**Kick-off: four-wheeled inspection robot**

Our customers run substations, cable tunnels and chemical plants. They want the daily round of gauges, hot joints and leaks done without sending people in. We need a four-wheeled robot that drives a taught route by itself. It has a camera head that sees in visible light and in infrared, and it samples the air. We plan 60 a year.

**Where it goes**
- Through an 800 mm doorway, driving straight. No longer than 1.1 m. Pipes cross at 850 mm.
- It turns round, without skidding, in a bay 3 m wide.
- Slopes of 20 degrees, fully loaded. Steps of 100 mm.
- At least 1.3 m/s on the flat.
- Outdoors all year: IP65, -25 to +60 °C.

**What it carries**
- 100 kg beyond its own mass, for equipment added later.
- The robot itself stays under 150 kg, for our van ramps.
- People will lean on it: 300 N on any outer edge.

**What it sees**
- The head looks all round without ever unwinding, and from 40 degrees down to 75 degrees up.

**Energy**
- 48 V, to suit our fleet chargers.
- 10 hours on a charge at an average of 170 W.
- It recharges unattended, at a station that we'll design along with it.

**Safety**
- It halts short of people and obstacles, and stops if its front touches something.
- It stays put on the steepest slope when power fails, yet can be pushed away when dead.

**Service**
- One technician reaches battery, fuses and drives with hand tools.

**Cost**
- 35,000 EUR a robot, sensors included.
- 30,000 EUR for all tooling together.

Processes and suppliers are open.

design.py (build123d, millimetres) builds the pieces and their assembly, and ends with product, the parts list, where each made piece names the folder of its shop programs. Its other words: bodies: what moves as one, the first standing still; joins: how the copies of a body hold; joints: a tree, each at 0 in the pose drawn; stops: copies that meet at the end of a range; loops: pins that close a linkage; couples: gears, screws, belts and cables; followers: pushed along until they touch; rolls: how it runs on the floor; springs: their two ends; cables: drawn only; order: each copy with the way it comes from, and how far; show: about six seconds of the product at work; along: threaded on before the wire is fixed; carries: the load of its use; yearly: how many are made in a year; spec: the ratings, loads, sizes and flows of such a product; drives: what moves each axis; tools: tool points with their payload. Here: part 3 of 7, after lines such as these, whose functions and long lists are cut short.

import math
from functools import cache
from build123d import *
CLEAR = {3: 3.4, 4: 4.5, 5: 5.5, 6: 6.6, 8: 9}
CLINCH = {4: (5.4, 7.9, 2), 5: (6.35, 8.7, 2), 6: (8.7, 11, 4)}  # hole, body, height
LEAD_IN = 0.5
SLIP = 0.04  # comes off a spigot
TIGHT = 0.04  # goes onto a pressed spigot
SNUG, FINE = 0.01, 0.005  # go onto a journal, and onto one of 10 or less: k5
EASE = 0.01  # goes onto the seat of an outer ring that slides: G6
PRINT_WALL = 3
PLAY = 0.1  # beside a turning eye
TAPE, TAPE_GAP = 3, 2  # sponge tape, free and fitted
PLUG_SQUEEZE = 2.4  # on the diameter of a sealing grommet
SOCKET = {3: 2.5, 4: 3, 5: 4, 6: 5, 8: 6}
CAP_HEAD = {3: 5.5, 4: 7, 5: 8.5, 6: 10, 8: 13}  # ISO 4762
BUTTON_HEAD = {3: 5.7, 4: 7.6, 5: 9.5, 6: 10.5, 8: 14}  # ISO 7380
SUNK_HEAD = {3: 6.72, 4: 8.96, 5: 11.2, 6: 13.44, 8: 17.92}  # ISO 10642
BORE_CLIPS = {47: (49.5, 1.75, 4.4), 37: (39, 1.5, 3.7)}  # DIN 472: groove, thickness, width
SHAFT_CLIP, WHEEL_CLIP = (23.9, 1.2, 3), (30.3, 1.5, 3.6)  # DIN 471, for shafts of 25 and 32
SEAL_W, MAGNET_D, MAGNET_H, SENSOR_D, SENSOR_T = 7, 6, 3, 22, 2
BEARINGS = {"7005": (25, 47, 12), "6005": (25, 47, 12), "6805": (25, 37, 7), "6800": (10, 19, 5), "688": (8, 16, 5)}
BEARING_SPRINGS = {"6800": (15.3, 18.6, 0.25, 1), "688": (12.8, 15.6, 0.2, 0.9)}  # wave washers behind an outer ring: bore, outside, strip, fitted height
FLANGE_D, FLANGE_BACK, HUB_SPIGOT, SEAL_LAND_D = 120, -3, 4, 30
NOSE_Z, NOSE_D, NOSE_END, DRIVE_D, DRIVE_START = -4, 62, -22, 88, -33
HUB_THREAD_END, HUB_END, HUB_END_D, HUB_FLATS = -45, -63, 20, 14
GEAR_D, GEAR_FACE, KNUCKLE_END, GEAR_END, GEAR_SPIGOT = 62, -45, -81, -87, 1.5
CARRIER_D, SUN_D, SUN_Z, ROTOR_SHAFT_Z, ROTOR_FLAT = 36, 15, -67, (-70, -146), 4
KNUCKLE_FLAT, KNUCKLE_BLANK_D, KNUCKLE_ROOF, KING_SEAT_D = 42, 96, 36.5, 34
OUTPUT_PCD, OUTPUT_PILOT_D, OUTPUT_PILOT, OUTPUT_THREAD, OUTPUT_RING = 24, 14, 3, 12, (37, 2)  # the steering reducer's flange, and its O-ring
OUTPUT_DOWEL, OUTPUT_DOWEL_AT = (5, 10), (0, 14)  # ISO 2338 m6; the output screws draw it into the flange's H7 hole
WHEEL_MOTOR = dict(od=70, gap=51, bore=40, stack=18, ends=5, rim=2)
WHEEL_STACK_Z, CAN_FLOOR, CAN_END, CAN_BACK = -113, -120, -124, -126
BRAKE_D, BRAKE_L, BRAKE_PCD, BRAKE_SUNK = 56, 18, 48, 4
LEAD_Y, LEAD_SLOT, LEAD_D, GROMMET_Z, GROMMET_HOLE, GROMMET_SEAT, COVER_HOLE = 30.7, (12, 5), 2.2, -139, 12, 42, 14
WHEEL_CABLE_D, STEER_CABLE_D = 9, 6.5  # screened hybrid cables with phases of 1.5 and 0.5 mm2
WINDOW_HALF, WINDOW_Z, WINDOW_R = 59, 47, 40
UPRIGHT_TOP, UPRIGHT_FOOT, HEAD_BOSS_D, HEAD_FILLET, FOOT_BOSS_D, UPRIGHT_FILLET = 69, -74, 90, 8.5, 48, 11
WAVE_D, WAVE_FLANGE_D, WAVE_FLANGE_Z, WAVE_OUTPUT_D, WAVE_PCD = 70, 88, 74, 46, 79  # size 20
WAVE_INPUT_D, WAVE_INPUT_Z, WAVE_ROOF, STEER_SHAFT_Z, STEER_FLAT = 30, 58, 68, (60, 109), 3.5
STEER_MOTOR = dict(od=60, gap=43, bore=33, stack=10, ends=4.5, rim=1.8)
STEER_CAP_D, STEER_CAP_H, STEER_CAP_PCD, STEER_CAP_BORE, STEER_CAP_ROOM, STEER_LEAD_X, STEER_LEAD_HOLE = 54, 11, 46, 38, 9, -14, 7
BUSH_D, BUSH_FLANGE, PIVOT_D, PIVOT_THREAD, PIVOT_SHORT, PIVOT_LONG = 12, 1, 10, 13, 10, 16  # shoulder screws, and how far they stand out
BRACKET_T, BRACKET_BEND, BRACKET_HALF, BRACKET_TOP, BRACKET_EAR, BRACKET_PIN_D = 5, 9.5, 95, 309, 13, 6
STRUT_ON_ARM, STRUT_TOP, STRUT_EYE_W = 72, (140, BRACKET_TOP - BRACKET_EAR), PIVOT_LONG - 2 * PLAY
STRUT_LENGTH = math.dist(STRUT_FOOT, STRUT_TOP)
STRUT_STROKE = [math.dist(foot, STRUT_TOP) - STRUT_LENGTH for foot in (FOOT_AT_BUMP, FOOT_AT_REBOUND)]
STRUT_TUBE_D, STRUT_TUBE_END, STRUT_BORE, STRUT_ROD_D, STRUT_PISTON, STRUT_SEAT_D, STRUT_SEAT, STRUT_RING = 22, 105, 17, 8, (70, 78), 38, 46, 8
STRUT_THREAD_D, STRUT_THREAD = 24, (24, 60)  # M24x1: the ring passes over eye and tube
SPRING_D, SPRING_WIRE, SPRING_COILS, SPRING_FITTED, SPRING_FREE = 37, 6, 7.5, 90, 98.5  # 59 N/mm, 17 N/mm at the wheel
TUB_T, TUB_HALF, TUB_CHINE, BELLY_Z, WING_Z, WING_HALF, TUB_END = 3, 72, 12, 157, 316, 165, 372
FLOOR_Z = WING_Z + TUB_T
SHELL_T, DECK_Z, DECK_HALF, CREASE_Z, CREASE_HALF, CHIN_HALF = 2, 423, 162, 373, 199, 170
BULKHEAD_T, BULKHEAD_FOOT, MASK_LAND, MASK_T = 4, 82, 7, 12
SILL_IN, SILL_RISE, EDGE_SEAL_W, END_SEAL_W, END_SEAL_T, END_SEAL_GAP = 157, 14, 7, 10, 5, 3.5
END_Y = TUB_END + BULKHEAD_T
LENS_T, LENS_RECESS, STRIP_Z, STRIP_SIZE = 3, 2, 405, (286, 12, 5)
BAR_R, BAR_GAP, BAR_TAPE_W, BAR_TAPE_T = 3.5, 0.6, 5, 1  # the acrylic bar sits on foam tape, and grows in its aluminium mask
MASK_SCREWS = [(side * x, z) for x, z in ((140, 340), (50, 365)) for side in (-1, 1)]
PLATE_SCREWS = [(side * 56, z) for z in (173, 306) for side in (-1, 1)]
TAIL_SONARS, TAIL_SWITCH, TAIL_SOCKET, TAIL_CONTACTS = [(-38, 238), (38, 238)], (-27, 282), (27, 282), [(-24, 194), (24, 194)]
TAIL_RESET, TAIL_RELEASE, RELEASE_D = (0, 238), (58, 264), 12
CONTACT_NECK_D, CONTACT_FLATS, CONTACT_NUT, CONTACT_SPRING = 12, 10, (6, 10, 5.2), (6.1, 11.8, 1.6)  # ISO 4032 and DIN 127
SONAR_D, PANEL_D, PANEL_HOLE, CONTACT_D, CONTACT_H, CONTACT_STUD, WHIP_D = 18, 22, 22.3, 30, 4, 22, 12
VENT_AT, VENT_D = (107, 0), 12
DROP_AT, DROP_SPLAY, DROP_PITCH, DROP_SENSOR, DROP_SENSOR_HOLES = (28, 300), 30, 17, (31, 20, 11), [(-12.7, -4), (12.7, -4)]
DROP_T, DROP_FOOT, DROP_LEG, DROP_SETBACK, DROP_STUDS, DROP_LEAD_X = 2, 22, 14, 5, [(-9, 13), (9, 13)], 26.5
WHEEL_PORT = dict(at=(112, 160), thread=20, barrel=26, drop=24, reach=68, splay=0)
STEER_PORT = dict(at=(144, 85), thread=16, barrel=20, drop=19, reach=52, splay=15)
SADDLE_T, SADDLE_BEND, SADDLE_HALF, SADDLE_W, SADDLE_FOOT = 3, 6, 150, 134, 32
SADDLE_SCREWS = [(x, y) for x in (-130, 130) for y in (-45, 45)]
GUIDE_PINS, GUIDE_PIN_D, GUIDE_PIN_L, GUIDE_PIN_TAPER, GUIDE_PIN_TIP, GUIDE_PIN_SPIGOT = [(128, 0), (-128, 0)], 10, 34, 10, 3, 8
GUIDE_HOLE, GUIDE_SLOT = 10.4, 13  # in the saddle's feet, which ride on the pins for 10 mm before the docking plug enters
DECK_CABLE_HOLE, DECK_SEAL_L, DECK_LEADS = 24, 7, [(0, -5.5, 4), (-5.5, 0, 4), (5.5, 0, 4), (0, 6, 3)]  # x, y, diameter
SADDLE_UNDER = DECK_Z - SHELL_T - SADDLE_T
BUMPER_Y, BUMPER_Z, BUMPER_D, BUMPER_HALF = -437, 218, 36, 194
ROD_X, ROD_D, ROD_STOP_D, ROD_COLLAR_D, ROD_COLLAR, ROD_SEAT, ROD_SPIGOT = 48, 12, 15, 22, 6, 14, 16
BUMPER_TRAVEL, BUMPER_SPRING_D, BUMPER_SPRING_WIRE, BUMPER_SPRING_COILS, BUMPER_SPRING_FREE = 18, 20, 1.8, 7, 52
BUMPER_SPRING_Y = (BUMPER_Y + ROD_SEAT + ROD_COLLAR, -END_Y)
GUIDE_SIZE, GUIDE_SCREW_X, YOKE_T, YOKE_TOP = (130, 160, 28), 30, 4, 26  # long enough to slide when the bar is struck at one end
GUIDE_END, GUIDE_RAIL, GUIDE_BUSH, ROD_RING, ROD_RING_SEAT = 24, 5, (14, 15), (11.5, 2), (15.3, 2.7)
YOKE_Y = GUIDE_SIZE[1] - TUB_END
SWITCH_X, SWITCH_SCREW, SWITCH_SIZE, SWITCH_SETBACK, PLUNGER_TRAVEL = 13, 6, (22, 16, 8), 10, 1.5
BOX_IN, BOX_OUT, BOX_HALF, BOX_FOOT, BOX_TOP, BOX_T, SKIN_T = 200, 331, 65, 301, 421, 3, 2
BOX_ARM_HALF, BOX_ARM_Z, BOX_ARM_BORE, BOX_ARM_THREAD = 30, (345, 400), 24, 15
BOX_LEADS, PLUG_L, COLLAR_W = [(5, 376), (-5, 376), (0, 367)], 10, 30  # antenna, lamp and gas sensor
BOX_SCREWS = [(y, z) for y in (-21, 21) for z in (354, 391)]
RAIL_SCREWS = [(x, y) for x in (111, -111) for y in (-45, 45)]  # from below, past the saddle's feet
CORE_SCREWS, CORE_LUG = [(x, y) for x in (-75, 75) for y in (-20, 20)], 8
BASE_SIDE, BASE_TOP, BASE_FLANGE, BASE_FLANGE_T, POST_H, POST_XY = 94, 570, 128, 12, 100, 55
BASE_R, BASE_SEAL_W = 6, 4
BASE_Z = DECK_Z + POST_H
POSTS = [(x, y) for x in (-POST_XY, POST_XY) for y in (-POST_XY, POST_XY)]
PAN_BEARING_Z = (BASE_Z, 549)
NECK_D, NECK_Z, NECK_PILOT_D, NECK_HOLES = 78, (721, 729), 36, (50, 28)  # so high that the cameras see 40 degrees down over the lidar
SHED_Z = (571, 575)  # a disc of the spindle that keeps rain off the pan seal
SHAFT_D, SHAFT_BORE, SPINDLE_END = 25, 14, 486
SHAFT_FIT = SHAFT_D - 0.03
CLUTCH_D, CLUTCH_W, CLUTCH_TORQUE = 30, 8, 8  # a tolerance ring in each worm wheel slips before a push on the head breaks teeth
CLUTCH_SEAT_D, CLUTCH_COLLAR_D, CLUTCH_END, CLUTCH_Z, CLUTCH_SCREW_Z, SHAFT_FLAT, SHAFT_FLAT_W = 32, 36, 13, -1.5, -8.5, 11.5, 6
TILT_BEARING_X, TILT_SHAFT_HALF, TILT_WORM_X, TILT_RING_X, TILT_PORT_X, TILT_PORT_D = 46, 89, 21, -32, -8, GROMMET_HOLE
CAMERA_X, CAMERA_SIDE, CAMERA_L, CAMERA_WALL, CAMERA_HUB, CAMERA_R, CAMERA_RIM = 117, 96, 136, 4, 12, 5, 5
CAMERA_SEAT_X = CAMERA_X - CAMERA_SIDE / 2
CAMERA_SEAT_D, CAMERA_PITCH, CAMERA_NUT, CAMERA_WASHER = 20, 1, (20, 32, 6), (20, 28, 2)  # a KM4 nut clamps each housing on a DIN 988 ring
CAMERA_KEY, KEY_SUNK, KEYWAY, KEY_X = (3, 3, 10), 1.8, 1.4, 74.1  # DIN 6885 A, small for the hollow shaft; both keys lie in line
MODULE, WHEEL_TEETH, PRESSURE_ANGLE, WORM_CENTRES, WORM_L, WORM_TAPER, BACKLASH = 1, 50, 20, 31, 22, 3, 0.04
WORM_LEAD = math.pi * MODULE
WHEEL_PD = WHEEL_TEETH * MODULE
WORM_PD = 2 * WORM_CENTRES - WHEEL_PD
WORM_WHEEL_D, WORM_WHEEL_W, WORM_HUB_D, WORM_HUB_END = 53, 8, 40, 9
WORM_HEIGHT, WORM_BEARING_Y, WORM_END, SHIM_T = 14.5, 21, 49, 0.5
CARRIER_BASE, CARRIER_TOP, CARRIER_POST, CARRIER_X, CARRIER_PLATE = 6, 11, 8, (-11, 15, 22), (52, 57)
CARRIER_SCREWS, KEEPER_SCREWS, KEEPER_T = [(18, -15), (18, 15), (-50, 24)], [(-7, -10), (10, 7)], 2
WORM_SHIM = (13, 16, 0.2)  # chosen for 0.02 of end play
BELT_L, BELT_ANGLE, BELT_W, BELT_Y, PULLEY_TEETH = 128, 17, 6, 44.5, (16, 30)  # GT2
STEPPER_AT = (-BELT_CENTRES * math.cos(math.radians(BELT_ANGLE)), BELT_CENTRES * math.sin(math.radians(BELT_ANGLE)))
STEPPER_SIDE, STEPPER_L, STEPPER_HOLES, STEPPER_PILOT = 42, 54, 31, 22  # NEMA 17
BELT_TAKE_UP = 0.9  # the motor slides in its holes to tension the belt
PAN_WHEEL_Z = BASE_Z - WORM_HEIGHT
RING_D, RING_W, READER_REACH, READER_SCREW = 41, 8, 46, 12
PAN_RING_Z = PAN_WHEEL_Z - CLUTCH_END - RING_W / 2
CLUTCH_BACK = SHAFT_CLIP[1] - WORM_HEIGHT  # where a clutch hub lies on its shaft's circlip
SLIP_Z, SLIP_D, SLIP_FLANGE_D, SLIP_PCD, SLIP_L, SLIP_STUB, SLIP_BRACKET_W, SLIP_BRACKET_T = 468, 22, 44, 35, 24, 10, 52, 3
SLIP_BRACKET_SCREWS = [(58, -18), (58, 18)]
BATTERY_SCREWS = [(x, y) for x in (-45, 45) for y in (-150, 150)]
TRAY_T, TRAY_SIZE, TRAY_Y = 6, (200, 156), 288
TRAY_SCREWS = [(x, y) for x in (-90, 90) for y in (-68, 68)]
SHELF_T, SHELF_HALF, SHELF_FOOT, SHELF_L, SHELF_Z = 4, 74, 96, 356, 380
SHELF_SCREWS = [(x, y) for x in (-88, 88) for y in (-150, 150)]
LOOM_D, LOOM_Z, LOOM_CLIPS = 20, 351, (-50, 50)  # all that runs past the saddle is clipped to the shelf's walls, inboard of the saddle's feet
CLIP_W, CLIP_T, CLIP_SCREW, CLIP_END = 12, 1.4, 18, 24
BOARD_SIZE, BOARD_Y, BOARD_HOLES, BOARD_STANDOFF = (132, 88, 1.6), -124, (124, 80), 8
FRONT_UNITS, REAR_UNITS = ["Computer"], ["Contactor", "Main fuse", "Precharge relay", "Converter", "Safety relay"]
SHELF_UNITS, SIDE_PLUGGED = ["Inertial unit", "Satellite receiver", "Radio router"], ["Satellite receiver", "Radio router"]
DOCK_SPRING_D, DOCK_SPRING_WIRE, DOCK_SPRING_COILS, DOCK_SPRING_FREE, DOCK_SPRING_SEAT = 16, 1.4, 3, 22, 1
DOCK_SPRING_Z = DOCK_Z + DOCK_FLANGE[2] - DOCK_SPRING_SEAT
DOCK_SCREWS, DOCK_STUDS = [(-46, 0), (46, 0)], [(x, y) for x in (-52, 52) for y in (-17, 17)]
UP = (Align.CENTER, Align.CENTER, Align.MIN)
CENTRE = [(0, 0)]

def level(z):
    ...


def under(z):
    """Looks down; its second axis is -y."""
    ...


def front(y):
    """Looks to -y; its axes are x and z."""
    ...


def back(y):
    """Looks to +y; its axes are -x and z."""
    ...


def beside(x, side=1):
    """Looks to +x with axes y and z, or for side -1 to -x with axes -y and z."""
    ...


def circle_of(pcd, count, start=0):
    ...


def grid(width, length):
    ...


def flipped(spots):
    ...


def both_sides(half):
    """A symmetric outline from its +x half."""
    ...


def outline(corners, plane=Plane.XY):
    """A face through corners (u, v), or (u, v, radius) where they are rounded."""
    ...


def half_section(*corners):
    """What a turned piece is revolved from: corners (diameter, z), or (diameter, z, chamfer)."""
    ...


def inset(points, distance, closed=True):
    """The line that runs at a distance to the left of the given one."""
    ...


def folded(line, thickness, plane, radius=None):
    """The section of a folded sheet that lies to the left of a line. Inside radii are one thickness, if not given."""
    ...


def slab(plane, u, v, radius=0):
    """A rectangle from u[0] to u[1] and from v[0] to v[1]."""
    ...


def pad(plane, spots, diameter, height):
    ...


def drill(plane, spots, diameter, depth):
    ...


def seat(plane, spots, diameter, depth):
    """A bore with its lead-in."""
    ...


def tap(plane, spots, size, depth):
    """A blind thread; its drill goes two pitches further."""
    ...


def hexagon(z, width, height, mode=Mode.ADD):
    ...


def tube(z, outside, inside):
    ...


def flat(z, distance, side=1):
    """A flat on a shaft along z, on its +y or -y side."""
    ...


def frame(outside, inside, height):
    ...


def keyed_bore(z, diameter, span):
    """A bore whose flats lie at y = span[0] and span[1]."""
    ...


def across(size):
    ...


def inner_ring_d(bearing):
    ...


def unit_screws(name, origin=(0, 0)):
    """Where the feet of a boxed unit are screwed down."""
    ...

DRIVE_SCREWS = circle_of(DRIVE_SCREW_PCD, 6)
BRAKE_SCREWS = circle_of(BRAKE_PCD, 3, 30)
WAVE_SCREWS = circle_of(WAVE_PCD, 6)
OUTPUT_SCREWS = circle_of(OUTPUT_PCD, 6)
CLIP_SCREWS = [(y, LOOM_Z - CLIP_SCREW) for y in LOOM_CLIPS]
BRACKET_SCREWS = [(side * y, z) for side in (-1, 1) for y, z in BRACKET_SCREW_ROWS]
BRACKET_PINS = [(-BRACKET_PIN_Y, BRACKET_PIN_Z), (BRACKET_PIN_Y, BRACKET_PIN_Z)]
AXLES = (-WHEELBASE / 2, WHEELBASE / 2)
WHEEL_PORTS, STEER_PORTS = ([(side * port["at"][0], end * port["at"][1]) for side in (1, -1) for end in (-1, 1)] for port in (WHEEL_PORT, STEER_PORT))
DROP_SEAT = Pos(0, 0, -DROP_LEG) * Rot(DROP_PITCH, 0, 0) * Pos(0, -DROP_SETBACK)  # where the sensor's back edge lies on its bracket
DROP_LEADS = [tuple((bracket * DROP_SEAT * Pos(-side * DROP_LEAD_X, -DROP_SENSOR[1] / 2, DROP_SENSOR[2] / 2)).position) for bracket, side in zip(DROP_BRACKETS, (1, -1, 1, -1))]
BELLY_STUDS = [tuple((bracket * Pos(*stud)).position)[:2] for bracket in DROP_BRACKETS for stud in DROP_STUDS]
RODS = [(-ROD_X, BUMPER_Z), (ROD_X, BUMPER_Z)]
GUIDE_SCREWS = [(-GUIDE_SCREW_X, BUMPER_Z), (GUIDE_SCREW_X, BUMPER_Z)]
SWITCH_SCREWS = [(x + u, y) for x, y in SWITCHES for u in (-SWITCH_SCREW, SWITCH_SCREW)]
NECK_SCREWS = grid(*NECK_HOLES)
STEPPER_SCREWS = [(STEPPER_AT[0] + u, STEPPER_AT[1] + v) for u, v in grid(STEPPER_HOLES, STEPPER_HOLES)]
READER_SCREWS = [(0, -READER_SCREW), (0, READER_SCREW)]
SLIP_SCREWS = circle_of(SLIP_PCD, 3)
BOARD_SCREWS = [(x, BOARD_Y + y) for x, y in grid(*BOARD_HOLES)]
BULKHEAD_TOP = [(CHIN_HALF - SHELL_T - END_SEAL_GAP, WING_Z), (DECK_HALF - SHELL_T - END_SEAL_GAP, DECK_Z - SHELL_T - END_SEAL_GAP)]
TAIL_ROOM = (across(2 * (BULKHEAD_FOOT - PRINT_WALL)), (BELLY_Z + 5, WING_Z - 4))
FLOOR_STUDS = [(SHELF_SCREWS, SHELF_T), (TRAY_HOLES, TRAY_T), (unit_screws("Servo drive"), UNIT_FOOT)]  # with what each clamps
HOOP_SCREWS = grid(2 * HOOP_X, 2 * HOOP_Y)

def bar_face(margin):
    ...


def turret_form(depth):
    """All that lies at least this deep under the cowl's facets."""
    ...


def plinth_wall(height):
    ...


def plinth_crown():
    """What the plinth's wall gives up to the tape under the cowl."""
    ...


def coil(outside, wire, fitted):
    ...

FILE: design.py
# ================================================================ tub and what is screwed into it
def make_tub():
    """A hat section: the battery lies in its trough, the drives stand on its wings."""
    line = both_sides([(WING_HALF, WING_Z), (TUB_HALF, WING_Z), (TUB_HALF, BELLY_Z + TUB_CHINE), (TUB_HALF - TUB_CHINE, BELLY_Z)])
    with BuildPart() as tub:
        extrude(folded(line[::-1], TUB_T, Plane.XZ), TUB_END, both=True)
        for side in (1, -1):
            for axle in AXLES:
                drill(beside(side * TUB_HALF, side), [(axle + y, z) for y, z in BRACKET_SCREWS], CLEAR[8], TUB_T)
                drill(beside(side * TUB_HALF, side), [(axle + y, z) for y, z in BRACKET_PINS], BRACKET_PIN_D + 0.1, TUB_T)
        wings, belly = level(FLOOR_Z), level(BELLY_Z + TUB_T)
        drill(wings, WHEEL_PORTS, WHEEL_PORT["thread"] + 0.3, TUB_T)
        drill(wings, STEER_PORTS, STEER_PORT["thread"] + 0.3, TUB_T)
        drill(wings, SADDLE_SCREWS, CLEAR[6], TUB_T)
        drill(wings, GUIDE_PINS, GUIDE_PIN_SPIGOT + PLAY, TUB_T)
        drill(wings, [spot for spots, _ in FLOOR_STUDS for spot in spots], 4, TUB_T)
        drill(wings, HOOP_SCREWS, CLEAR[4], TUB_T)
        drill(wings, [VENT_AT], VENT_D + 0.3, TUB_T)
        drill(belly, BATTERY_SCREWS, CLEAR[6], TUB_T)
        drill(belly, BELLY_STUDS, 4, TUB_T)
        drill(belly, [lead[:2] for lead in DROP_LEADS], GROMMET_HOLE, TUB_T)
    return tub.part


def bulkhead(holes):
    """Welded across an end of the tub. y = 0 is its outer face."""
    shape = both_sides([(BULKHEAD_FOOT, BELLY_Z, 2), (BULKHEAD_FOOT, WING_Z, 2), *[(*corner, 2) for corner in BULKHEAD_TOP]])
    with BuildPart() as wall:
        extrude(outline(shape, front(0)), -BULKHEAD_T)
        for spots, diameter in [(MASK_SCREWS + PLATE_SCREWS, CLEAR[5]), ([(0, STRIP_Z)], GROMMET_HOLE), *holes]:
            drill(front(0), spots, diameter, BULKHEAD_T)
    return wall.part


def make_front_bulkhead():
    return bulkhead([(RODS, ROD_D + 0.6), (GUIDE_SCREWS, CLEAR[5])])


def make_rear_bulkhead():
    return bulkhead([(TAIL_SONARS, 30), ([TAIL_SWITCH, TAIL_SOCKET, TAIL_RESET, *TAIL_CONTACTS], 34), ([TAIL_RELEASE], 20)])


def make_guide_pin():
    """Stands on a wing at z = 0, and leads the upper body down onto its seals and its docking socket."""
    with BuildPart() as pin:
        revolve(half_section((0, -2 * TUB_T), (GUIDE_PIN_SPIGOT, -2 * TUB_T, LEAD_IN), (GUIDE_PIN_SPIGOT, 0), (GUIDE_PIN_D, 0), (GUIDE_PIN_D, GUIDE_PIN_L - GUIDE_PIN_TAPER),
                             (GUIDE_PIN_TIP, GUIDE_PIN_L), (0, GUIDE_PIN_L)))
    return pin.part


def make_dock_spring():
    return coil(DOCK_SPRING_D, DOCK_SPRING_WIRE, SADDLE_UNDER - DOCK_SPRING_Z)


def make_saddle():
    """Arches over the battery and carries the deck, the head and both side boxes."""
    top = DECK_Z - SHELL_T
    line = both_sides([(SADDLE_HALF - SADDLE_FOOT, FLOOR_Z), (SADDLE_HALF, FLOOR_Z), (SADDLE_HALF, top)])
    with BuildPart() as saddle:
        extrude(folded(line, SADDLE_T, Plane.XZ, SADDLE_BEND), SADDLE_W / 2, both=True)
        drill(level(FLOOR_Z + SADDLE_T), SADDLE_SCREWS, CLINCH[6][0], SADDLE_T)
        drill(level(FLOOR_Z + SADDLE_T), GUIDE_PINS[:1], GUIDE_HOLE, SADDLE_T)
        with BuildSketch(level(FLOOR_Z)), Locations(GUIDE_PINS[1]):
            SlotOverall(GUIDE_SLOT, GUIDE_HOLE)
        extrude(amount=SADDLE_T, mode=Mode.SUBTRACT)
        drill(level(top), POSTS + RAIL_SCREWS, CLEAR[6], SADDLE_T)
        drill(level(top), DOCK_STUDS, 4, SADDLE_T)
        drill(level(top), CORE_SCREWS, CLINCH[5][0], SADDLE_T)
        drill(level(top), CENTRE, DECK_CABLE_HOLE, SADDLE_T)
        for side in (1, -1):
            drill(beside(side * SADDLE_HALF, side), BOX_SCREWS, CLEAR[6], SADDLE_T)
            drill(beside(side * SADDLE_HALF, side), [(0, sum(BOX_ARM_Z) / 2)], BOX_ARM_BORE, SADDLE_T)
    return saddle.part


def make_shelf():
    line = both_sides([(-SHELF_FOOT, FLOOR_Z), (SHELF_T - SHELF_HALF, FLOOR_Z), (SHELF_T - SHELF_HALF, SHELF_Z - SHELF_T)])
    with BuildPart() as shelf:
        extrude(folded(line, SHELF_T, Plane.XZ), SHELF_L / 2, both=True)
        drill(level(FLOOR_Z + SHELF_T), SHELF_SCREWS, CLEAR[5], SHELF_T)
        drill(level(SHELF_Z), [spot for name in SHELF_UNITS for spot in unit_screws(name)] + DOCK_SCREWS, 4, SHELF_T)
        drill(level(SHELF_Z), BOARD_SCREWS, 3, SHELF_T)
        for side in (1, -1):
            drill(beside(side * SHELF_HALF, side), CLIP_SCREWS, 5, SHELF_T)
    return shelf.part


def tray(units, y):
    """Bridges the trough, and spreads its units' heat into the tub."""
    with BuildPart() as plate:
        extrude(slab(Plane.XY, across(TRAY_SIZE[0]), across(TRAY_SIZE[1]), 4), TRAY_T)
        drill(level(TRAY_T), TRAY_SCREWS, CLEAR[5], TRAY_T)
        drill(level(TRAY_T), [spot for name in units for spot in unit_screws(name, (0, y))], 4, TRAY_T)
    return plate.part


def make_front_tray():
    return tray(FRONT_UNITS, -TRAY_Y)


def make_rear_tray():
    return tray(REAR_UNITS, TRAY_Y)


def make_box_arm():
    """Spaces a side box from the saddle, and passes its cables. Its threads are blind, so that none leads into the hull."""
    reach = BOX_IN - SADDLE_HALF
    with BuildPart() as arm:
        extrude(slab(beside(SADDLE_HALF), (-BOX_ARM_HALF, BOX_ARM_HALF), BOX_ARM_Z), reach)
        for end in (beside(BOX_IN), beside(SADDLE_HALF, -1)):
            tap(end, BOX_SCREWS, 6, BOX_ARM_THREAD)
        drill(beside(BOX_IN), [(0, sum(BOX_ARM_Z) / 2)], BOX_ARM_BORE, reach)
    return arm.part


def make_drop_bracket():
    """Hangs below z = 0. Its tongue aims a drop sensor, and shields it from below."""
    tongue, seat_plane = DROP_SETBACK + DROP_SENSOR[1] + 1, Plane(DROP_SEAT)
    tip = (-tongue * math.cos(math.radians(DROP_PITCH)), -DROP_LEG - tongue * math.sin(math.radians(DROP_PITCH)))
    with BuildPart() as bracket:
        extrude(folded([(DROP_FOOT, 0), (0, 0), (0, -DROP_LEG), tip], DROP_T, Plane.YZ), DROP_SENSOR[0] / 2 + 1.5, both=True)
        drill(Plane.XY, DROP_STUDS, CLEAR[4], DROP_T)
        drill(seat_plane, DROP_SENSOR_HOLES, CLEAR[3], DROP_T)
    return bracket.part

def make_charge_contact():
    """Its neck is as long as the wall is thick, so the first nut tightens on brass. The lug is clamped between that nut and a second one."""
    shoulder = -PRINT_WALL
    with BuildPart() as contact:
        revolve(half_section((0, CONTACT_H), (CONTACT_D, CONTACT_H, 1.5), (CONTACT_D, 0), (CONTACT_NECK_D, 0), (CONTACT_NECK_D, shoulder), (4.5, shoulder),
                             (4.5, shoulder - 1.5), (6, shoulder - 1.5), (6, -CONTACT_STUD, 0.8), (0, -CONTACT_STUD)))
        for side in (1, -1):
            flat((shoulder, 0), CONTACT_FLATS / 2, side)
    return contact.part


def make_control_board():
    with BuildPart() as board:
        extrude(slab(Plane.XY, across(BOARD_SIZE[0]), across(BOARD_SIZE[1])), BOARD_SIZE[2])
        drill(level(BOARD_SIZE[2]), grid(*BOARD_HOLES), 3.2, BOARD_SIZE[2])
    return board.part


# ================================================================ the bumper's slide
def make_bumper_rod():
    """z = 0 seats on the bar. The step meets the bulkhead at the end of the stroke."""
    start = BUMPER_Y + ROD_SEAT
    stop, end, spigot, slide = -END_Y - BUMPER_TRAVEL - start, YOKE_Y - start, ROD_D + TIGHT, ROD_D - 0.1
    with BuildPart() as rod:
        revolve(half_section((0, -ROD_SPIGOT), (spigot, -ROD_SPIGOT, LEAD_IN), (spigot, 0), (ROD_COLLAR_D, 0), (ROD_COLLAR_D, ROD_COLLAR, LEAD_IN),
                             (ROD_STOP_D, ROD_COLLAR), (ROD_STOP_D, stop), (slide, stop), (slide, end, LEAD_IN), (0, end)))
        tap(level(end), CENTRE, 6, 12)
    return rod.part


def make_bumper_spring():
    return coil(BUMPER_SPRING_D, BUMPER_SPRING_WIRE, BUMPER_SPRING_Y[1] - BUMPER_SPRING_Y[0])


def make_bumper_guide():
    """y = 0 lies on the bulkhead, z = 0 is the height of the rods."""
    (width, depth, height), rods = GUIDE_SIZE, [(x, 0) for x, _ in RODS]
    with BuildPart() as guide:
        extrude(slab(front(0), across(width), across(height)), -depth)
        extrude(slab(Plane.XY, across(width - 2 * GUIDE_RAIL), (GUIDE_END, depth - GUIDE_END), 5.5), height / 2, both=True, mode=Mode.SUBTRACT)
        seat(back(depth), rods, GUIDE_BUSH[0], depth)
        seat(front(0), rods, *ROD_RING_SEAT)
        tap(front(0), [(x, 0) for x, _ in GUIDE_SCREWS], 5, 14)
        tap(level(height / 2), SWITCH_SCREWS, 3, 10)
    return guide.part


def make_bumper_yoke():
    """Ties the rods and, at rest, holds both switches pressed."""
    width, _, height = GUIDE_SIZE
    tongue = SWITCH_X + 8
    with BuildPart() as yoke:
        extrude(outline(both_sides([(width / 2, -height / 2, 3), (width / 2, height / 2, 3), (tongue, height / 2, 3), (tongue, YOKE_TOP, 3)]), front(0)), -YOKE_T)
        drill(front(0), [(x, 0) for x, _ in RODS], CLEAR[6], YOKE_T)
    return yoke.part


# ================================================================ head: inside
def screw_flat(wheel):
    """Where a clutch hub's set screw bears on the shaft, from its worm wheel's place."""
    return [wheel - CLUTCH_SCREW_Z + edge for edge in across(SHAFT_FLAT_W)]


def make_pan_spindle():
    (lower, upper), (_, _, width), (groove, clip, _) = PAN_BEARING_Z, BEARINGS["6005"], SHAFT_CLIP
    pilot = NECK_PILOT_D - SLIP
    with BuildPart() as spindle:
        revolve(half_section((SHAFT_BORE, NECK_Z[1] + 2.5, LEAD_IN), (pilot, NECK_Z[1] + 2.5, LEAD_IN), (pilot, NECK_Z[1]), (NECK_D, NECK_Z[1], LEAD_IN), (NECK_D, NECK_Z[0], LEAD_IN),
                             (SEAL_LAND_D, NECK_Z[0]), (SEAL_LAND_D, SHED_Z[1]), (NECK_D, SHED_Z[1], LEAD_IN), (NECK_D, SHED_Z[0], LEAD_IN),
                             (SEAL_LAND_D, SHED_Z[0]), (SEAL_LAND_D, upper + width, LEAD_IN), (SHAFT_FIT, upper + width), (SHAFT_FIT, lower), (groove, lower),
                             (groove, lower - clip - 0.1), (SHAFT_FIT, lower - clip - 0.1), (SHAFT_FIT, SPINDLE_END, LEAD_IN), (SHAFT_BORE, SPINDLE_END, LEAD_IN)))
        drill(level(NECK_Z[1]), [(y, x) for x, y in NECK_SCREWS], 5, NECK_Z[1] - NECK_Z[0])
        flat(screw_flat(PAN_WHEEL_Z), SHAFT_FLAT)
    return spindle.part


def tilt_grooves():
    """For the circlips inside both bearings, and for the one behind the clutch hub."""
    width = SHAFT_CLIP[1] + 0.1
    return [(z, z + width) for z in (TILT_BEARING_X - width, TILT_WORM_X - CLUTCH_BACK, -TILT_BEARING_X)]


def camera_relief():
    """Between a camera's seat and its nut's thread."""
    return CAMERA_SEAT_X + CAMERA_HUB - 1.5, CAMERA_SEAT_X + CAMERA_HUB + 0.5


def make_tilt_shaft():
    """Along z. The cameras' cables go in at the port and out at both ends."""
    shoulder, fit, root, relief = CAMERA_SEAT_X - CAMERA_WASHER[2], CAMERA_SEAT_D - SLIP / 2, CAMERA_SEAT_D - 1.6, camera_relief()
    half = [(SHAFT_FIT, shoulder, LEAD_IN), (fit, shoulder), (fit, relief[0]), (root, relief[0]), (root, relief[1]), (CAMERA_SEAT_D, relief[1]),
            (CAMERA_SEAT_D, TILT_SHAFT_HALF, 0.8), (SHAFT_BORE, TILT_SHAFT_HALF, LEAD_IN)]
    with BuildPart() as shaft:
        revolve(half_section(*half, *[(d, -z, *rest) for d, z, *rest in reversed(half)]))
        for low, high in tilt_grooves():
            revolve(half_section((SHAFT_CLIP[0], low), (SHAFT_D, low), (SHAFT_D, high), (SHAFT_CLIP[0], high)), mode=Mode.SUBTRACT)
        with BuildSketch(back(CAMERA_SEAT_D / 2 - KEY_SUNK)), Locations((0, -KEY_X), (0, KEY_X)):
            SlotOverall(CAMERA_KEY[2], CAMERA_KEY[0], rotation=90)
        extrude(amount=KEY_SUNK, mode=Mode.SUBTRACT)
        flat(screw_flat(TILT_WORM_X), SHAFT_FLAT)
        drill(front(-SHAFT_D / 2), [(0, TILT_PORT_X)], TILT_PORT_D, SHAFT_D / 2)
    return shaft.part


def make_slip_bracket():
    """Hangs under the pan base with the slip ring and the pan encoder's reader, whose gap is set at its screws."""
    t, leg = SLIP_BRACKET_T, READER_REACH
    with BuildPart() as bracket:
        extrude(folded([(BASE_FLANGE / 2, BASE_Z), (leg, BASE_Z), (leg, SLIP_Z), (-SLIP_FLANGE_D / 2 - 2, SLIP_Z)], t, Plane.XZ), SLIP_BRACKET_W / 2, both=True)
        drill(level(BASE_Z), SLIP_BRACKET_SCREWS, CLEAR[4], t)
        drill(level(SLIP_Z), CENTRE, SLIP_D + 0.5, t)
        drill(level(SLIP_Z), SLIP_SCREWS, 3, t)
        drill(beside(leg + t), [(y, PAN_RING_Z) for _, y in READER_SCREWS], 3, t)
    return bracket.part


def carrier_plan():
    """The carrier's foot: a bar under the worm, and an arm that reaches round the pulley to the motor."""
    near, _, far = CARRIER_X
    start, end, step = -WORM_BEARING_Y - BEARINGS["688"][2], WORM_BEARING_Y + CARRIER_POST - 1, WORM_BEARING_Y - 2
    left, right = (STEPPER_AT[0] + edge for edge in across(STEPPER_SIDE))
    return [(near, start), (far, start, 3), (far, end, 3), (right, end, 6),
            (right, CARRIER_PLATE[1]), (left, CARRIER_PLATE[1]), (left, step, 4), (near, step, 6)]


def make_worm_carrier():
    """Holds worm, belt and stepper as one module, whose mesh is set by sliding (pan) or by a shim (tilt). The origin lies on the worm's axis."""
    (_, bearing, width), (near, post, _), foot = BEARINGS["688"], CARRIER_X, level(-WORM_HEIGHT)
    start, face = -WORM_BEARING_Y - width, front(CARRIER_PLATE[0])
    with BuildPart() as carrier:
        extrude(outline(carrier_plan(), foot), CARRIER_BASE)
        for y, length in ((start, CARRIER_POST - 1), (WORM_BEARING_Y - 1, CARRIER_POST)):
            extrude(slab(foot, (near, post), (y, y + length)), WORM_HEIGHT + CARRIER_TOP)
        extrude(slab(foot, [STEPPER_AT[0] + edge for edge in across(STEPPER_SIDE)], CARRIER_PLATE), WORM_HEIGHT + STEPPER_AT[1] + STEPPER_SIDE / 2)
        drill(front(start), CENTRE, bearing - 3, -2 * start + CARRIER_POST)
        seat(front(start), CENTRE, bearing + EASE, WORM_SHIM[2] - 2 * start)
        drill(front(start), KEEPER_SCREWS[1:], 3, CARRIER_POST)
        tap(front(start), KEEPER_SCREWS[:1], 3, CARRIER_POST)
        drill(face, [STEPPER_AT], STEPPER_PILOT + BELT_TAKE_UP, CARRIER_PLATE[1] - CARRIER_PLATE[0])
        drill(face, STEPPER_SCREWS, 3 + BELT_TAKE_UP, CARRIER_PLATE[1] - CARRIER_PLATE[0])
        drill(level(CARRIER_BASE - WORM_HEIGHT), CARRIER_SCREWS, CLEAR[4], CARRIER_BASE)
    return carrier.part


def make_keeper_plate():
    """Takes the worm's thrust on the near bearing's outer ring."""
    with BuildPart() as plate:
        extrude(slab(Plane.XY, CARRIER_X[:2], (SHIM_T - WORM_HEIGHT, CARRIER_TOP), 2), KEEPER_T)
        drill(level(KEEPER_T), CENTRE, WORM_SHIM[0], KEEPER_T)
        drill(level(KEEPER_T), KEEPER_SCREWS, CLEAR[3], KEEPER_T)
    return plate.part


def make_carrier_shim():
    """Under the tilt drive; its thickness is chosen for the backlash."""
    with BuildPart() as shim:
        extrude(outline(carrier_plan()), SHIM_T)
        drill(level(SHIM_T), CARRIER_SCREWS, CLEAR[4], SHIM_T)
    return shim.part


def make_worm():
    """Along z; one start, right-handed. Its thread is hardened and polished, and runs in synthetic worm gear grease (NLGI 2, -40 to 120 C)."""
    journal, _, width = BEARINGS["688"]
    tip, root, flank = WORM_PD + 2 * MODULE, WORM_PD - 2.5 * MODULE, math.tan(math.radians(PRESSURE_ANGLE))
    tight, free = journal + FINE, journal - SLIP / 2
    neck, end, turns = root - 0.2, WORM_L / 2, math.ceil(WORM_L / WORM_LEAD / 2) + 1
    gap = [(r, side * (WORM_LEAD / 4 + (r - WORM_PD / 2) * flank)) for r, side in ((root / 2, -1), (tip / 2 + 0.2, -1), (tip / 2 + 0.2, 1), (root / 2, 1))]
    groove = sweep(outline(gap, Plane.XZ), Helix(WORM_LEAD, WORM_LEAD, WORM_PD / 2), is_frenet=True)
    with BuildPart() as worm:
        revolve(half_section((0, -WORM_BEARING_Y - width), (tight, -WORM_BEARING_Y - width, LEAD_IN), (tight, -WORM_BEARING_Y), (neck, -WORM_BEARING_Y),
                             (neck, -end), (tip, WORM_TAPER - end), (tip, end - WORM_TAPER), (neck, end), (neck, WORM_BEARING_Y), (tight, WORM_BEARING_Y), (tight, WORM_BEARING_Y + width),
                             (free, WORM_BEARING_Y + width + 1), (free, WORM_END, LEAD_IN), (0, WORM_END)))
        for turn in range(-turns, turns):
            add(Pos(0, 0, turn * WORM_LEAD) * groove, mode=Mode.SUBTRACT)
        flat((BELT_Y - 12, BELT_Y - 4), STEER_FLAT)  # for the pulley's set screw
    return worm.part


def make_clutch_hub():
    """In its worm wheel's frame. Ring and wheel are pressed onto it on the bench, up to its collar; it then slides onto its shaft by hand."""
    (groove, clip, _), fit, collar = WHEEL_CLIP, CLUTCH_SEAT_D - SLIP, -WORM_WHEEL_W / 2
    with BuildPart() as hub:
        revolve(half_section((SHAFT_D, CLUTCH_BACK, LEAD_IN), (CLUTCH_COLLAR_D, CLUTCH_BACK, LEAD_IN), (CLUTCH_COLLAR_D, collar), (fit, collar),
                             (fit, CLUTCH_Z), (CLUTCH_D, CLUTCH_Z), (CLUTCH_D, CLUTCH_Z + CLUTCH_W), (fit, CLUTCH_Z + CLUTCH_W),
                             (fit, WORM_HUB_END), (groove, WORM_HUB_END), (groove, WORM_HUB_END + clip + 0.1), (fit, WORM_HUB_END + clip + 0.1),
                             (fit, CLUTCH_END, LEAD_IN), (SHAFT_D, CLUTCH_END, LEAD_IN)))
        drill(beside(-CLUTCH_COLLAR_D / 2, -1), [(0, CLUTCH_SCREW_Z)], 5, CLUTCH_COLLAR_D / 2)
    return hub.part


# ================================================================ bought: standard parts
@cache
def make_screw(name):
    """ISO 4762, 7380, 10642 or 4026, with z = 0 under the head, or at the top of a sunk or headless one."""
    standard, size = name.split(" M")
    d, length = (int(number) for number in size.split("x"))
    tip, key = [(0, -length), (d, -length, 0.1 * d)], SOCKET[d] if standard == "ISO4762" else SOCKET[d] - (1 if d > 4 else 0.5)
    head, top = {"ISO4762": ([(d, 0), (CAP_HEAD[d], 0), (CAP_HEAD[d], d, 0.08 * d), (0, d)], d),
                 "ISO7380": ([(d, 0), (BUTTON_HEAD[d], 0), (BUTTON_HEAD[d], 0.1 * d), (0.8 * BUTTON_HEAD[d], 0.36 * d), (d, 0.55 * d), (0, 0.55 * d)], 0.55 * d),
                 "ISO10642": ([(d, -0.62 * d), (SUNK_HEAD[d], 0), (0, 0)], 0),
                 "ISO4026": ([(d, 0), (0, 0)], 0)}[standard]
    with BuildPart() as screw:
        revolve(half_section(*tip, *head))
        hexagon(top, d / 2 if standard == "ISO4026" else key, -0.4 * d, Mode.SUBTRACT)
    return screw.part


def make_shoulder_screw(length):
    """ISO 7379; z = 0 is the shoulder's seat."""
    with BuildPart() as screw:
        revolve(half_section((0, -PIVOT_THREAD), (8, -PIVOT_THREAD, 0.8), (8, -2.8), (6.25, -2.8), (6.25, 0), (PIVOT_D, 0, 0.3), (PIVOT_D, length),
                             (16, length), (16, length + 7, 0.6), (0, length + 7)))
        hexagon(length + 7, 5, -4.2, Mode.SUBTRACT)
    return screw.part


def make_nut(thread, width, height):
    with BuildPart() as nut:
        hexagon(0, width, height)
        drill(level(height), CENTRE, thread, height)
    return nut.part


def make_lock_nut(thread, width, flats, height):
    """ISO 10511."""
    with BuildPart() as nut:
        hexagon(0, width, flats)
        pad(level(flats), CENTRE, 0.94 * width, height - flats)
        drill(level(height), CENTRE, thread, height)
    return nut.part


def make_slotted_nut(thread, outside, height):
    """KM series; z = 0 is the face that bears."""
    with BuildPart() as nut:
        revolve(half_section((thread, 0), (outside - 6, 0), (outside, 2), (outside, height), (thread, height)))
        with PolarLocations(outside / 2, 4):
            Box(4, 5, height, align=UP, mode=Mode.SUBTRACT)
    return nut.part


def make_key(width, height, length):
    """DIN 6885 A, along y."""
    with BuildPart() as key:
        with BuildSketch():
            SlotOverall(length, width, rotation=90)
        extrude(amount=height)
    return key.part


def make_clinch_nut(size):
    shank, body, height = CLINCH[size]
    with BuildPart() as nut:
        revolve(half_section((size, -0.9), (shank, -0.9), (shank, 0), (body, 0), (body, height), (size, height)))
    return nut.part


def make_insert(size, length):
    with BuildPart() as insert:
        tube((-length, 0), size + 1, size)
    return insert.part


def make_pin(diameter, length):
    with BuildPart() as pin:
        revolve(half_section((0, 0), (diameter, 0, diameter / 10), (diameter, length, diameter / 10), (0, length)))
    return pin.part


def make_standoff(size, width, length, stud):
    with BuildPart() as standoff:
        hexagon(0, width, length)
        pad(under(0), CENTRE, size, stud)
        drill(level(length), CENTRE, size, min(2 * size, length - 2))
    return standoff.part


def ball_row(bearing, play=0, mode=Mode.ADD):
    """The balls are drawn as one ring"""
    bore, outside, width = BEARINGS[bearing]
    with Locations((0, 0, width / 2)):
        Torus((outside + bore) / 4, 0.14 * (outside - bore) + play, mode=mode)


def make_inner_ring(bearing):
    bore, _, width = BEARINGS[bearing]
    with BuildPart() as ring:
        tube((0, width), inner_ring_d(bearing), bore)
        ball_row(bearing, EASE, Mode.SUBTRACT)
    return ring.part


def make_outer_ring(bearing):
    _, outside, width = BEARINGS[bearing]
    inside, shield = inner_ring_d(bearing) + 0.5, outside - 0.3 * (outside - inner_ring_d(bearing))
    with BuildPart() as ring:
        revolve(half_section((shield, 0), (outside, 0), (outside, width), (shield, width), (shield, width - 0.3), (inside, width - 0.3), (inside, 0.3), (shield, 0.3)))
        ball_row(bearing)
    return ring.part


def make_circlip(outside, inside, thickness):
    with BuildPart() as clip:
        tube((0, thickness), outside, inside)
        extrude(slab(Plane.XY, across(outside / 7), (-outside, 0)), thickness, mode=Mode.SUBTRACT)
    return clip.part


def make_bore_circlip(bore):
    groove, thickness, width = BORE_CLIPS[bore]
    return make_circlip(groove, groove - 2 * width, thickness)


def make_shaft_circlip(groove, thickness, width):
    return make_circlip(groove + 2 * width, groove, thickness)


def make_wave_washer(bearing):
    """Three waves, drawn 0.3 higher than it sits."""
    inside, outside, strip, fitted = BEARING_SPRINGS[bearing]
    middle = (fitted - strip) / 2
    rims = [Edge.make_spline([(x, y, middle + (middle + 0.15) * math.cos(3 * math.atan2(y, x))) for x, y in circle_of(d, 36)], periodic=True) for d in (inside, outside)]
    with BuildPart() as washer:
        add(Solid.extrude(Face.make_surface_from_curves(*rims), (0, 0, strip)))
    return washer.part


def make_loom_clip():
    """A P-clip round a loom along y, with its legs on z = 0 toward +x."""
    radius = LOOM_D / 2 + CLIP_T
    with BuildPart() as clip:
        with BuildSketch(Plane.XZ):
            Rectangle(CLIP_END, 2 * CLIP_T, align=Align.MIN)
            with Locations((0, radius)):
                Circle(radius)
                Circle(LOOM_D / 2, mode=Mode.SUBTRACT)
        extrude(amount=CLIP_W / 2, both=True)
        drill(level(2 * CLIP_T), [(CLIP_SCREW, 0)], 5.3, 2 * CLIP_T)
    return clip.part


def make_clutch_ring():
    """A slit, corrugated strip whose waves are squeezed between wheel and hub. They are drawn square"""
    outer, inner, strip, waves = (CLUTCH_SEAT_D + TIGHT) / 2, (CLUTCH_D - TIGHT) / 2, 0.3, 16
    trough = math.pi * (outer + inner) / 2 / waves - strip
    with BuildPart() as ring:
        with BuildSketch():
            Circle(outer)
            Circle(inner, mode=Mode.SUBTRACT)
            for start, (far, near) in ((0, (outer + 1, inner + strip)), (180 / waves, (outer - strip, inner - 1))):
                with BuildSketch(mode=Mode.PRIVATE) as troughs:
                    with PolarLocations(inner, waves, start):
                        Rectangle(5, trough)
                    Circle(far, mode=Mode.INTERSECT)
                    Circle(near, mode=Mode.SUBTRACT)
                add(troughs.sketch, mode=Mode.SUBTRACT)
            with Locations((inner, 0)):
                Rectangle(5, 1, mode=Mode.SUBTRACT)
        extrude(amount=CLUTCH_W - 0.4)
    return ring.part


def make_shaft_seal(shaft, bore, width=SEAL_W):
    """z = 0 is its air side."""
    with BuildPart() as seal:
        revolve(half_section((bore, 0, 0.5), (bore, width, 0.5), (bore - 3, width), (bore - 3, 2), (shaft + 4, 2), (shaft + 4, width - 0.5), (shaft + 2, width - 0.5),
                             (shaft, width - 1.7), (shaft, width - 2), (shaft + 2, 2), (shaft, 0.8), (shaft, 0.3), (shaft + 3, 0)))
    return seal.part


def make_end_cap(bore, height):
    """z = 0 is its closed side."""
    with BuildPart() as cap:
        revolve(half_section((0, 0), (bore, 0, 0.5), (bore, height, 0.5), (bore - 3, height), (bore - 3, 1.5), (0, 1.5)))
    return cap.part


def make_bush(length):
    """z = 0 is the flange's underside."""
    bore = PIVOT_D + 0.06
    with BuildPart() as bush:
        revolve(half_section((bore, BUSH_FLANGE), (18, BUSH_FLANGE), (18, 0), (BUSH_D, 0), (BUSH_D, BUSH_FLANGE - length, 0.4), (bore, BUSH_FLANGE - length)))
    return bush.part


def make_washer(inside, outside, thickness):
    with BuildPart() as washer:
        tube((0, thickness), outside, inside)
    return washer.part


# ================================================================ bought: seals, drawn free and so into what they press on
def make_o_ring(bore, cord):
    with BuildPart() as ring:
        Torus((bore + cord) / 2, cord / 2)
    return ring.part


def make_grommet(bore, shank=3.5, hole=GROMMET_HOLE):
    with BuildPart() as grommet:
        revolve(half_section((bore, 3), (hole + 4, 3, 1), (hole + 4, 0), (hole, 0), (hole, -shank), (bore, -shank)))
    return grommet.part


def make_cable_plug(bore, middle, leads, length=PLUG_L):
    """A slit grommet below z = 0, as stretched round its cables (u, v, diameter)."""
    with BuildPart() as plug:
        pad(level(-length), [middle], bore + PLUG_SQUEEZE, length)
        for u, v, d in leads:
            drill(Plane.XY, [(u, v)], d + 0.2, length)
    return plug.part


def make_cap_grommet():
    """Fills the encoder cap's notch."""
    side, face, middle = STEER_CAP_ROOM + 0.6, beside(-STEER_CAP_BORE / 2 - 1), STEER_CAP_ROOM / 2
    with BuildPart() as grommet:
        extrude(slab(face, across(side), [middle + edge for edge in across(side)]), -6)
        drill(face, [(0, middle)], STEER_CABLE_D + 0.1, 6)
    return grommet.part


def make_edge_seal():
    """Tape along a wing's edge, under the shell's sill."""
    with BuildPart() as seal:
        extrude(slab(level(FLOOR_Z), (WING_HALF - EDGE_SEAL_W, WING_HALF), (-TUB_END, TUB_END)), TAPE)
    return seal.part


def make_end_seal():
    """Runs over a bulkhead's edge and the mask's land."""
    land = both_sides(BULKHEAD_TOP)
    outside = inset(land, -END_SEAL_T, closed=False)
    with BuildPart() as seal:
        extrude(outline([*land, outside[3], (*outside[2], 2), (*outside[1], 2), outside[0]], front(BULKHEAD_T)), END_SEAL_W)
    return seal.part


def make_tail_seal():
    face, (x, z) = front(TAPE - TAPE_GAP), TAIL_ROOM
    with BuildPart() as seal:
        frame(slab(face, (x[0] - PRINT_WALL, x[1] + PRINT_WALL), (z[0] - PRINT_WALL, z[1] + PRINT_WALL)), slab(face, x, z), TAPE)
    return seal.part


def make_light_bar_tape():
    with BuildPart() as tape:
        frame(bar_face(BAR_GAP), bar_face(BAR_GAP + BAR_TAPE_W), BAR_TAPE_T)
    return tape.part


def make_arm_collar():
    face, (low, high) = beside(BOX_IN - COLLAR_W), BOX_ARM_Z
    with BuildPart() as collar:
        frame(slab(face, across(2 * (BOX_ARM_HALF + TAPE)), (low - TAPE, high + TAPE)), slab(face, across(2 * BOX_ARM_HALF), BOX_ARM_Z), COLLAR_W)
    return collar.part


def make_core_seal():
    return plinth_wall(TAPE)


def make_cowl_seal():
    with BuildPart() as seal:
        add(plinth_crown())
        add(turret_form(PRINT_WALL + TAPE_GAP - TAPE), mode=Mode.INTERSECT)
    return seal.part


def make_base_seal():
    with BuildPart() as seal:
        frame(*(slab(Plane.XY, across(BASE_SIDE + 2 * grown), across(BASE_SIDE + 2 * grown), BASE_R + grown) for grown in (BASE_SEAL_W, 0)), TAPE)
    return seal.part


# ================================================================ bought: drive parts
def make_stator(motor):
    """z = 0 is the lower face of its stack."""
    coils, inside, top = motor["od"] - 2 * motor["rim"], motor["gap"] + 1, motor["stack"]
    with BuildPart() as stator:
        tube((0, top), motor["od"], motor["gap"])
        tube((-motor["ends"], top + motor["ends"]), coils, inside)
    return stator.part


def make_rotor(motor):
    with BuildPart() as rotor:
        tube((0, motor["stack"]), motor["gap"] - 1.2, motor["bore"])
    return rotor.part


def make_reducer_housing():
    pilot, spigot, (_, bearing, width) = GEAR_D - SLIP, GEAR_END - GEAR_SPIGOT, BEARINGS["6800"]
    floor = spigot + width + BEARING_SPRINGS["6800"][3]
    with BuildPart() as housing:
        revolve(half_section((CARRIER_D + 0.4, GEAR_FACE), (pilot, GEAR_FACE, LEAD_IN), (pilot, KNUCKLE_END), (DRIVE_D, KNUCKLE_END), (DRIVE_D, GEAR_END),
                             (WHEEL_MOTOR["od"], GEAR_END), (WHEEL_MOTOR["od"], spigot, LEAD_IN), (bearing + EASE, spigot, LEAD_IN), (bearing + EASE, floor),
                             (SUN_D + 0.4, floor), (SUN_D + 0.4, SUN_Z), (CARRIER_D + 0.4, SUN_Z)))
        drill(level(KNUCKLE_END), DRIVE_SCREWS, CLEAR[4], KNUCKLE_END - GEAR_END)
    return housing.part


def make_reducer_carrier():
    with BuildPart() as carrier:
        pad(level(SUN_Z + 0.3), CENTRE, CARRIER_D, HUB_THREAD_END - 1.5 - SUN_Z)
        keyed_bore((HUB_END - 0.5, HUB_THREAD_END), HUB_END_D + SLIP, across(HUB_FLATS + SLIP))
    return carrier.part


def make_reducer_sun():
    end, bore = GEAR_END - GEAR_SPIGOT + BEARINGS["6800"][2] + 1.5, BEARINGS["6800"][0] + SLIP
    with BuildPart() as sun:
        pad(level(end), CENTRE, SUN_D, SUN_Z - end)
        keyed_bore((end, ROTOR_SHAFT_Z[0] + 0.5), bore, (-bore, ROTOR_FLAT + SLIP / 2))
    return sun.part


def make_brake_body():
    end = CAN_BACK - BRAKE_L
    with BuildPart() as brake:
        revolve(half_section((17, CAN_BACK), (BRAKE_D, CAN_BACK), (BRAKE_D, end, 1), (17, end), (17, CAN_BACK - 6.2), (39, CAN_BACK - 6.2), (39, CAN_BACK - 2.8), (17, CAN_BACK - 2.8)))
        drill(level(CAN_BACK), BRAKE_SCREWS, CLEAR[3], BRAKE_L)
        drill(under(end), flipped(BRAKE_SCREWS), 6.2, BRAKE_SUNK)
    return brake.part


def make_brake_disc():
    bore = BEARINGS["6800"][0] + SLIP
    with BuildPart() as disc:
        pad(under(CAN_BACK - 1), CENTRE, 16, 10)
        pad(under(CAN_BACK - 3), CENTRE, 38, 3)
        keyed_bore((CAN_BACK - BRAKE_L, CAN_BACK), bore, (-bore, ROTOR_FLAT + SLIP / 2))
    return disc.part


def make_motor_encoder():
    with BuildPart() as encoder:
        pad(Plane.XY, CENTRE, SENSOR_D, SENSOR_T - 0.8)
        Box(6, 6, SENSOR_T, align=UP)
    return encoder.part


def make_wave_housing():
    pilot, top, inside = WAVE_D - SLIP, WAVE_FLANGE_Z + GEAR_SPIGOT, WAVE_INPUT_D + 0.4
    _, bearing, width = BEARINGS["688"]
    floor = top - width - BEARING_SPRINGS["688"][3]
    with BuildPart() as housing:
        revolve(half_section((WAVE_OUTPUT_D + 0.4, WINDOW_Z), (pilot, WINDOW_Z, LEAD_IN), (pilot, UPRIGHT_TOP), (WAVE_FLANGE_D, UPRIGHT_TOP), (WAVE_FLANGE_D, WAVE_FLANGE_Z),
                             (STEER_MOTOR["od"], WAVE_FLANGE_Z), (STEER_MOTOR["od"], top, LEAD_IN), (bearing + EASE, top, LEAD_IN), (bearing + EASE, floor),
                             (bearing - 3, floor), (bearing - 3, WAVE_ROOF), (inside, WAVE_ROOF), (inside, WAVE_INPUT_Z), (WAVE_OUTPUT_D + 0.4, WAVE_INPUT_Z)))
        drill(level(WAVE_FLANGE_Z), WAVE_SCREWS, CLEAR[4], WAVE_FLANGE_Z - UPRIGHT_TOP)
    return housing.part


def make_wave_output():
    pilot, tip, top, face = OUTPUT_PILOT_D - SLIP / 2, KNUCKLE_FLAT - OUTPUT_PILOT, WAVE_INPUT_Z - 0.3, under(KNUCKLE_FLAT)
    with BuildPart() as output:
        revolve(half_section((0, tip), (pilot, tip, LEAD_IN), (pilot, KNUCKLE_FLAT), (WAVE_OUTPUT_D, KNUCKLE_FLAT), (WAVE_OUTPUT_D, top), (0, top)))
        drill(face, OUTPUT_SCREWS, 5, OUTPUT_THREAD)
        drill(face, flipped([OUTPUT_DOWEL_AT]), OUTPUT_DOWEL[0], OUTPUT_DOWEL[1] / 2)
    return output.part


def make_wave_generator():
    top, bore = WAVE_ROOF - 0.3, BEARINGS["688"][0] + SLIP
    with BuildPart() as generator:
        pad(level(WAVE_INPUT_Z), CENTRE, WAVE_INPUT_D, top - WAVE_INPUT_Z)
        keyed_bore((STEER_SHAFT_Z[0] - 0.5, top), bore, (-bore, STEER_FLAT + SLIP / 2))
    return generator.part


def damper_eye(z, way, reach):
    """An eye at z, with a shank that runs so far along the damper."""
    half = STRUT_TUBE_D / 2 - 2
    with BuildPart() as eye:
        extrude(outline([(-half, z - way * half, half - 1), (half, z - way * half, half - 1), (half, z + way * reach), (-half, z + way * reach)], Plane.XZ), STRUT_EYE_W / 2, both=True)
        with Locations((0, 0, z)):
            Cylinder(STRUT_TUBE_D / 2 - 0.2, 3 * reach, mode=Mode.INTERSECT)
        drill(front(-STRUT_EYE_W / 2), [(0, z)], PIVOT_D + 0.06, STRUT_EYE_W)
    return eye.part

def make_damper_body():
    """z = 0 is its eye. The piston meets the ends of its bore at full bump and full rebound."""
    low, high = (end + stroke for end, stroke in zip(STRUT_PISTON, STRUT_STROKE))
    with BuildPart() as body:
        revolve(half_section((0, 16), (STRUT_TUBE_D, 16), (STRUT_TUBE_D, STRUT_TUBE_END, 1), (STRUT_ROD_D + 0.1, STRUT_TUBE_END),
                             (STRUT_ROD_D + 0.1, high), (STRUT_BORE, high), (STRUT_BORE, low), (0, low)))
        add(damper_eye(0, 1, 17))
        tube(STRUT_THREAD, STRUT_THREAD_D, STRUT_TUBE_D)
    return body.part


def make_damper_rod():
    (low, high), perch = STRUT_PISTON, STRUT_SEAT + SPRING_FITTED
    with BuildPart() as rod:
        revolve(half_section((0, low), (STRUT_BORE - 0.1, low), (STRUT_BORE - 0.1, high), (STRUT_ROD_D, high), (STRUT_ROD_D, perch - 4), (STRUT_TUBE_D + 2, perch - 4),
                             (STRUT_TUBE_D + 2, perch), (STRUT_SEAT_D, perch), (STRUT_SEAT_D, perch + 5, 2), (0, perch + 5)))
        add(damper_eye(STRUT_LENGTH, -1, STRUT_LENGTH - perch - 4))
    return rod.part


def make_preload_ring():
    with BuildPart() as ring:
        tube((STRUT_SEAT - STRUT_RING, STRUT_SEAT), STRUT_SEAT_D, STRUT_THREAD_D)
        with Locations(level(STRUT_SEAT - STRUT_RING)), PolarLocations(STRUT_SEAT_D / 2, 6):
            Box(4, 4, STRUT_RING - 3, align=UP, mode=Mode.SUBTRACT)
    return ring.part


def tooth_gap(z):
    """What the worm's thread sweeps out of its wheel, so far from the wheel's middle plane."""
    pitch, flank = WHEEL_PD / 2, math.tan(math.radians(PRESSURE_ANGLE))
    root = WORM_PD / 2 - math.sqrt((WORM_PD / 2 + 1.25 * MODULE) ** 2 - z ** 2)

    def touched(side, height):
        """The wheel's point that meets the thread's flank at this height over the pitch line."""
        reach = WORM_PD / 2 - height
        radius = math.hypot(reach, z)
        along = MODULE / 2 * math.atan2(z, reach) + side * (WORM_LEAD / 4 + BACKLASH / 2 + (WORM_PD / 2 - radius) * flank)
        contact = -height / (MODULE / 2 * z / radius ** 2 + side * flank * reach / radius)
        return Vector(pitch + height, contact).rotate(Axis.Z, math.degrees((along - contact) / pitch))

    near, far = ([touched(side, height) for height in (root, root / 2 + 0.7 * MODULE, 1.4 * MODULE)] for side in (-1, 1))
    with BuildSketch(level(z)) as gap:
        with BuildLine():
            ThreePointArc(*near)
            Line(near[2], far[2])
            ThreePointArc(*far[::-1])
            Line(far[0], near[0])
        make_face()
    return gap.sketch.face()


def make_worm_wheel():
    """Throated, so that it meets the worm along lines. z = 0 is the middle of its teeth, with a gap on +x. The hub points to +z."""
    half = WORM_WHEEL_W / 2
    with BuildPart() as gap:
        loft([tooth_gap(share * (half + PLAY)) for share in (-1, -0.5, 0, 0.5, 1)])
    with BuildPart() as wheel:
        revolve(half_section((CLUTCH_SEAT_D, -half, LEAD_IN), (WORM_WHEEL_D, -half), (WORM_WHEEL_D, half), (WORM_HUB_D, half), (WORM_HUB_D, WORM_HUB_END), (CLUTCH_SEAT_D, WORM_HUB_END)))
        Torus(WORM_CENTRES, WORM_PD / 2 - MODULE, mode=Mode.SUBTRACT)
        with PolarLocations(0, WHEEL_TEETH):
            add(gap.part, mode=Mode.SUBTRACT)
    return wheel.part


def make_stepper():
    """NEMA 17, with its driver on its back; the shaft points to +z."""
    with BuildPart() as motor:
        extrude(slab(Plane.XY, across(STEPPER_SIDE), across(STEPPER_SIDE)), -STEPPER_L)
        chamfer(motor.edges().filter_by(Axis.Z), 3)
        pad(Plane.XY, CENTRE, STEPPER_PILOT, 2)
        drill(level(2), CENTRE, 5.1, 22)
        drill(Plane.XY, grid(STEPPER_HOLES, STEPPER_HOLES), 3, 4.5)
    return motor.part


def make_stepper_shaft():
    with BuildPart() as shaft:
        pad(level(-19.5), CENTRE, 5, 43.5)
        flat((9, 24), 2)
    return shaft.part


def pulley_d(teeth):
    """Over the teeth of a GT2 pulley."""
    return 2 * teeth / math.pi - 0.51
